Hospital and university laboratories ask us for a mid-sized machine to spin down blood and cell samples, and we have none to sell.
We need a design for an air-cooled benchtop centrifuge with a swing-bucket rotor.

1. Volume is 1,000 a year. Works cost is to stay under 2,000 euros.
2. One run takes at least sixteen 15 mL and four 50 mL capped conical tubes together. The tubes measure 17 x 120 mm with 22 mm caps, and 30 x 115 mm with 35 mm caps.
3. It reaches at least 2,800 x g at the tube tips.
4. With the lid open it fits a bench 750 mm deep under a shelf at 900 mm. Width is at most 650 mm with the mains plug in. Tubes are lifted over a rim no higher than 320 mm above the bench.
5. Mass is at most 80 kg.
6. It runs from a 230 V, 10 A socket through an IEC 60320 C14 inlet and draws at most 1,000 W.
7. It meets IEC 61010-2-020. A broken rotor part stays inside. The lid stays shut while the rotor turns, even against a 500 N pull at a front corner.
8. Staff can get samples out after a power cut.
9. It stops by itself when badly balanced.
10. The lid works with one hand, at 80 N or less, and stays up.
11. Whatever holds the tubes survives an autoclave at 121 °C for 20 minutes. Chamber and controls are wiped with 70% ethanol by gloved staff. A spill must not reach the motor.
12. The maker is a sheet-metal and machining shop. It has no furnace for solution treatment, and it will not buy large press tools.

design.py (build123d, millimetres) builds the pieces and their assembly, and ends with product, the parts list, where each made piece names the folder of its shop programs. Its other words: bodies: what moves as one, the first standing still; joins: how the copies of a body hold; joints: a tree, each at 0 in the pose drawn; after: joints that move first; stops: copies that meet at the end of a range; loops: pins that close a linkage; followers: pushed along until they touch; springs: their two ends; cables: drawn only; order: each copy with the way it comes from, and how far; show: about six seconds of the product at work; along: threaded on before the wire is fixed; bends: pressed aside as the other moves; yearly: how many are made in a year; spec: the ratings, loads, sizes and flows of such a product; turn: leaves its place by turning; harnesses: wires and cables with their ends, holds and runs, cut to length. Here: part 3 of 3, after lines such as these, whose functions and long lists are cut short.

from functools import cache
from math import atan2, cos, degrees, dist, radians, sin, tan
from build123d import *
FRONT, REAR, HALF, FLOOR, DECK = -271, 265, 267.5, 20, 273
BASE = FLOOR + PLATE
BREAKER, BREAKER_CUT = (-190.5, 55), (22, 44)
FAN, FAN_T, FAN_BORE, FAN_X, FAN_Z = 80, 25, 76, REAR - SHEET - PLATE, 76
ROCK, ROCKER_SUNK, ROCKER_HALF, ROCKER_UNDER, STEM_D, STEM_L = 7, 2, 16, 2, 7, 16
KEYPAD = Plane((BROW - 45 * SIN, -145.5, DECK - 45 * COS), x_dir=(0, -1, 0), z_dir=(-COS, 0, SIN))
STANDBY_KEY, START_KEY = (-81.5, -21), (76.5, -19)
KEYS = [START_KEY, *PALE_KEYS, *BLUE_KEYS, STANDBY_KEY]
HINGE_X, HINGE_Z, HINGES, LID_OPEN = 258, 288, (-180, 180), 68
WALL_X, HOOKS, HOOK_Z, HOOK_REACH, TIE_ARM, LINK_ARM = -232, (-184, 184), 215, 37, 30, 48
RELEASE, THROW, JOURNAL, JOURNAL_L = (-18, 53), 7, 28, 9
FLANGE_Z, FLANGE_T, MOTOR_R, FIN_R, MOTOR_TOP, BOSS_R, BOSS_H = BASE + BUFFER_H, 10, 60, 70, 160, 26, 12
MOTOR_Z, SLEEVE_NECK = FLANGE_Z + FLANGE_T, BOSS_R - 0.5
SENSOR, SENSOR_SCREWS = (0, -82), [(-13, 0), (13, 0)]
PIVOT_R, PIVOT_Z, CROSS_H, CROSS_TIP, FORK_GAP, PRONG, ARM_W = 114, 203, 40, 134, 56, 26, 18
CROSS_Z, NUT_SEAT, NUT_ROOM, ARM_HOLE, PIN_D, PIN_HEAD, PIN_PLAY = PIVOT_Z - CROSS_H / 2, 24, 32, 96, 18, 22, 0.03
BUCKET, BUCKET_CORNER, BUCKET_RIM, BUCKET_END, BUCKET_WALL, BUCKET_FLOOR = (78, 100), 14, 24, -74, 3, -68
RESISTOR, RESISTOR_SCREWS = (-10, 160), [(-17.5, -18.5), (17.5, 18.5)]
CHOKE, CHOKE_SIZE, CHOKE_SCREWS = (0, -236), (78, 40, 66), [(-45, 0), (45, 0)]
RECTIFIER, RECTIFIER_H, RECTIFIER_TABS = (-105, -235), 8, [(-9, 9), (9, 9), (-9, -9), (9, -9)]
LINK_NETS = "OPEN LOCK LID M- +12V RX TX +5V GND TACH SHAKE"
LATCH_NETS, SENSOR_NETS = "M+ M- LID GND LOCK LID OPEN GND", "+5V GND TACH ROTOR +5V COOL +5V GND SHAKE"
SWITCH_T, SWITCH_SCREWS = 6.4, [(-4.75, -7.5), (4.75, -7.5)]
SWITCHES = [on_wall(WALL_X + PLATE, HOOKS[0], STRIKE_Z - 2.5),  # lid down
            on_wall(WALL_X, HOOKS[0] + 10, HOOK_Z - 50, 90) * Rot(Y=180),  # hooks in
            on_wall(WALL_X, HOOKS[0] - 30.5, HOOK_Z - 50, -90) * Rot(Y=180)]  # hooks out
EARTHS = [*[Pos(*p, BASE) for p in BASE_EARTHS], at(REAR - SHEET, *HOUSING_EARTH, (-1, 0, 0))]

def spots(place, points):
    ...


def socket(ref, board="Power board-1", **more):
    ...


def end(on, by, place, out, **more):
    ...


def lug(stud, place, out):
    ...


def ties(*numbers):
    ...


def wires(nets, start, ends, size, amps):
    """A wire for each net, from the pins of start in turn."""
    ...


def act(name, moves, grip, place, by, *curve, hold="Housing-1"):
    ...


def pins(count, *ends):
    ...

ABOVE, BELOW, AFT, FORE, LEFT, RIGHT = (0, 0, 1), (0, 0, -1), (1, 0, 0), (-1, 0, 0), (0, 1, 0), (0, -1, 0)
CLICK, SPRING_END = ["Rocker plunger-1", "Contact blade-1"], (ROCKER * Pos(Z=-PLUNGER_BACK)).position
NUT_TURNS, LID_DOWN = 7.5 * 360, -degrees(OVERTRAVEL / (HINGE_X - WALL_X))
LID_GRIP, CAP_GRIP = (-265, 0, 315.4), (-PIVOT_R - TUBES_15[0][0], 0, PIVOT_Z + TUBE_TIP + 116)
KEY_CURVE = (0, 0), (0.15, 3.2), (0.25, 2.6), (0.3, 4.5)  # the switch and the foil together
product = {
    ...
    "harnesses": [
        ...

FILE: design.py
        {"name": "Rectifier", "after": "Board screw-1",
         "ends": {"board": socket("J8"), "choke": end("Choke-1", "lead", (CHOKE[0] - CHOKE_SIZE[0] / 2, CHOKE[1], BASE + 58), FORE),
                  "bridge": end("Rectifier-1", "spade 6.3", (*RECTIFIER, BASE + 16), ABOVE,
                                pins={str(k): p for k, p in enumerate(spots(Pos(*RECTIFIER, BASE + 16), RECTIFIER_TABS), 1)})},
         "holds": {"fork": {"at": (-84, -175, 88), "along": RIGHT}},
         "runs": [{"via": ["board", 130, (-92, -110, 94), "fork"], "cover": "sleeve"}, ["fork", 100, (-100, -220, 92), "bridge"], ["fork", 95, (-72, -228, 84), "choke"]],
         "wires": [["DC+", "board.1", "bridge.1", "1 mm2 600 V red", 5.6], ["AC", "board.2", "choke.1", "1 mm2 600 V brown", 5.6],
                   ["CHOKED", "choke.2", "bridge.2", "1 mm2 600 V brown", 5.6], ["N", "board.3", "bridge.3", "1 mm2 600 V blue", 5.6],
                   ["DC-", "board.4", "bridge.4", "1 mm2 600 V black", 5.6]]},
        {"name": "Motor", "after": "Board screw-1",
         "ends": {"board": socket("J2"), "motor": end("Motor-1", "lead", (0, FIN_R + 1, 89), LEFT)},
         "runs": [{"via": ["board", 150, (-65, 80, 95), (-15, 100, 90), "motor"], "cover": "sleeve"}],
         "wires": wires("W V U", "board", pins(3, "motor"), "0.75 mm2 600 V", 3.5)},
        {"name": "Motor earth", "after": "@cabinet",
         "ends": {"motor": end("Motor-1", "lead", Vector(FIN_R, 0, 77).rotate(Axis.Z, -45), (1, -1, 0)), "earth": lug("Earth stud-2", EARTHS[1], FORE)},
         "holds": ties(5), "runs": [["motor", 105, "tie5", 100, "earth"]], "wires": [["PE", "motor.1", "earth.1", "1.5 mm2 green-yellow"]]},
        {"name": "Housing earth", "after": "@cabinet",
         "ends": {"base": lug("Earth stud-2", EARTHS[1] * Pos(Z=1), RIGHT), "housing": lug("Housing stud-1", EARTHS[2], LEFT)},
         "holds": ties(9), "runs": [["base", 75, "tie9", 130, "housing"]], "wires": [["PE", "base.1", "housing.1", "1.5 mm2 green-yellow"]]},
        {"name": "Brake", "after": "Board screw-1",
         "ends": {"board": socket("J3", keyed="coding pin"), "resistor": end("Brake resistor-1", "lead", (RESISTOR[0] - 32.5, RESISTOR[1], BASE + 14), FORE)},
         "runs": [["board", 150, (-88, 115, 82), (-80, 152, 52), "resistor"]],
         "wires": wires("BRAKE DC+", "board", pins(2, "resistor"), "0.75 mm2 silicone 600 V", 0.8)},
        {"name": "Sensors", "after": "Board screw-1",
         "ends": {"board": socket("J6"), "speed": end("Motor-1", "lead", (0, -FIN_R - 1, 89), RIGHT), "shake": end("Imbalance sensor-1", "lead", (0, SENSOR[1] - 8, MOTOR_Z + 7), RIGHT),
                  "supply": socket("J7"), "fan": end("Fan-1", "lead", (FAN_X - FAN_T + 5, -FAN / 2, FAN_Z - 25), RIGHT)},
         "holds": ties(3, 10, 11, 12),
         "runs": [{"via": ["board", 110, (-176, -104, 68), "tie12", 95, "tie3"], "cover": "sleeve"},
                  ["tie3", 145, (-5, -135, 75), "speed"], ["tie3", 105, (-10, -138, 48), "shake"],
                  ["supply", 70, (-162, -110, 55), "tie12"], ["tie3", 140, "tie10", 130, "tie11", 80, "fan"]],
         "wires": wires(SENSOR_NETS, "board", pins(6, "speed") + pins(3, "shake"), "AWG24", 0.02) + wires("+12V GND", "supply", pins(2, "fan"), "AWG24", 0.25)},
        {"name": "Lid lock", "after": "Board screw-1",
         "ends": {"board": socket("J5"), "motor": end("Gear motor-1", "lead", (WALL_X + 14, RELEASE[0] + 18, RELEASE[1] + 20), ABOVE),
                  **{name: end(f"Limit switch-{k}", "lead", (place * Pos(0, -10, SWITCH_T / 2)).position, -place.y_axis.direction)
                     for k, name, place in zip((1, 2, 3), ("down", "in", "out"), SWITCHES)}},
         "holds": ties(6, 7),
         "runs": [["board", 90, (-200, -30, 88), "tie7", 120, "tie6", 105, (-212, -180, 190), "down"], ["board", 85, (-198, -5, 90), "motor"],
                  {"via": ["tie7", 150, (-228, -120, 110), (-238, -145, 140), "in"], "cover": "sleeve"},
                  {"via": ["tie6", 130, (-218, -225, 150), (-230, -241, 162), "out"], "cover": "sleeve"}],
         "wires": wires(LATCH_NETS, "board", pins(2, "motor", "down", "in", "out"), "AWG24", 0.4)},
        {"name": "Keypad", "after": "@cabinet",
         "ends": {"keypad": socket("J1", "Control board-1"), "board": socket("J4")},
         "holds": ties(8),
         "runs": [{"via": ["keypad", 200, (-279, -150, 170), "tie8", 150, (-235, -98, 72), (-197, -68, 78), "board"], "cover": "braid"}],  # slack to tip the fascia forward
         "wires": wires(LINK_NETS, "keypad", pins(11, "board"), "AWG26", 0.5)},
    ],
    "spec": {
        "size": [608, None, 345], "grams": 68000, "volts": 230, "watts": 900, "rpm": 4000, "rcf": 3220,
        "mates": [["Adapter 15-1", "tube 15 hole"], ["Adapter 50-1", "tube 50 hole"]],
        "wetted": ["Tube 15-1", "Tube 50-1", "Adapter 15-1", "Adapter 50-1", "Bucket-1"], "meets": ["water", "ethanol", "autoclave"], "range_c": [2, 121],
        "work": [{"drive": "latch", "by": "motor", "out": "left hook", "travel": 23, "newtons": 3000, "rated": 1000}],
        "loads": [{"joint": "lid", "newtons": 100}, {"joint": "spin", "newton_metres": 2}],
        "acts": [
            act("switch on", "mains", "Rocker-1", (BREAKER[0], -HALF - 4, BREAKER[1] - 12), ["Rocker spring-1", CLICK],
                (0, 8.2), (3.5, 7.2), (ROCK, 1.5), (10.5, -3.3), (2 * ROCK, -3.9)),
            act("key press", "key 2", "Pale key-1", KEYPAD.from_local_coords(KEYS[1]), ["the switch's dome"], *KEY_CURVE),
            act("lid open", "lid", "Lid shell-1", LID_GRIP, ["Gas spring-1"], (0, -12), (36, -22), (LID_OPEN, -26)),
            act("rotor fix", "rotor nut", "Rotor nut-1", (0, 6.5, CROSS_Z + NUT_SEAT + 25), [["Rotor nut-1", "Rotor cross-1"]],
                (NUT_TURNS, 20), (40, 40), (0, 6000), hold="Rotor cross-1"),
            act("bucket hang", "bucket 1.slide", "Bucket-1", (-PIVOT_R - BUCKET[0] / 2, 0, PIVOT_Z + 18), [], (100, -5), (0, -5), hold="Rotor cross-1"),
            act("tube into hole", "tube", "Tube cap 15-1", CAP_GRIP, [], (100, -0.07), (0, -0.07), hold="Bucket-1"),
            act("swing test", "bucket 1.turn", "Bucket-1", (-PIVOT_R + 22, BUCKET[1] / 2 - 1.5, PIVOT_Z + BUCKET_RIM), [], (0, 0.3), (45, 2.7), (90, 3.8), hold="Rotor cross-1"),
            act("lid latch", "lid", "Lid shell-1", LID_GRIP, ["Gas spring-1", ["Lid plate-1", "Rim seal-1"]], (LID_OPEN, 26), (36, 22), (0.5, 12), (0.11, 25)),  # the seal's lip only bends; then the hooks draw it home
            act("key press", "key 1", "Start key-1", KEYPAD.from_local_coords(START_KEY), ["the switch's dome"], *KEY_CURVE),
            act("tube from hole", "tube", "Tube cap 15-1", CAP_GRIP, [], (0, 0.07), (100, 0.07), hold="Bucket-1"),
        ],
    },
    "show": [
        {"light": True, "seconds": 0.2},
        {"move": {"latch": 180}, "seconds": 0.4},
        {"move": {"lid": LID_OPEN}, "seconds": 1.1},
        {"move": {"spin": 360, **{f"bucket {k}.turn": 90 for k in (1, 2, 3, 4)}}, "seconds": 1.3},
        {"move": {"spin": 900}, "seconds": 1.1, "steady": True},
        {"move": {"spin": 1260, **{f"bucket {k}.turn": 0 for k in (1, 2, 3, 4)}}, "seconds": 1.3},
        {"move": {"lid": 0}, "seconds": 1},
        {"move": {"latch": 360}, "seconds": 0.3},
    ],
}
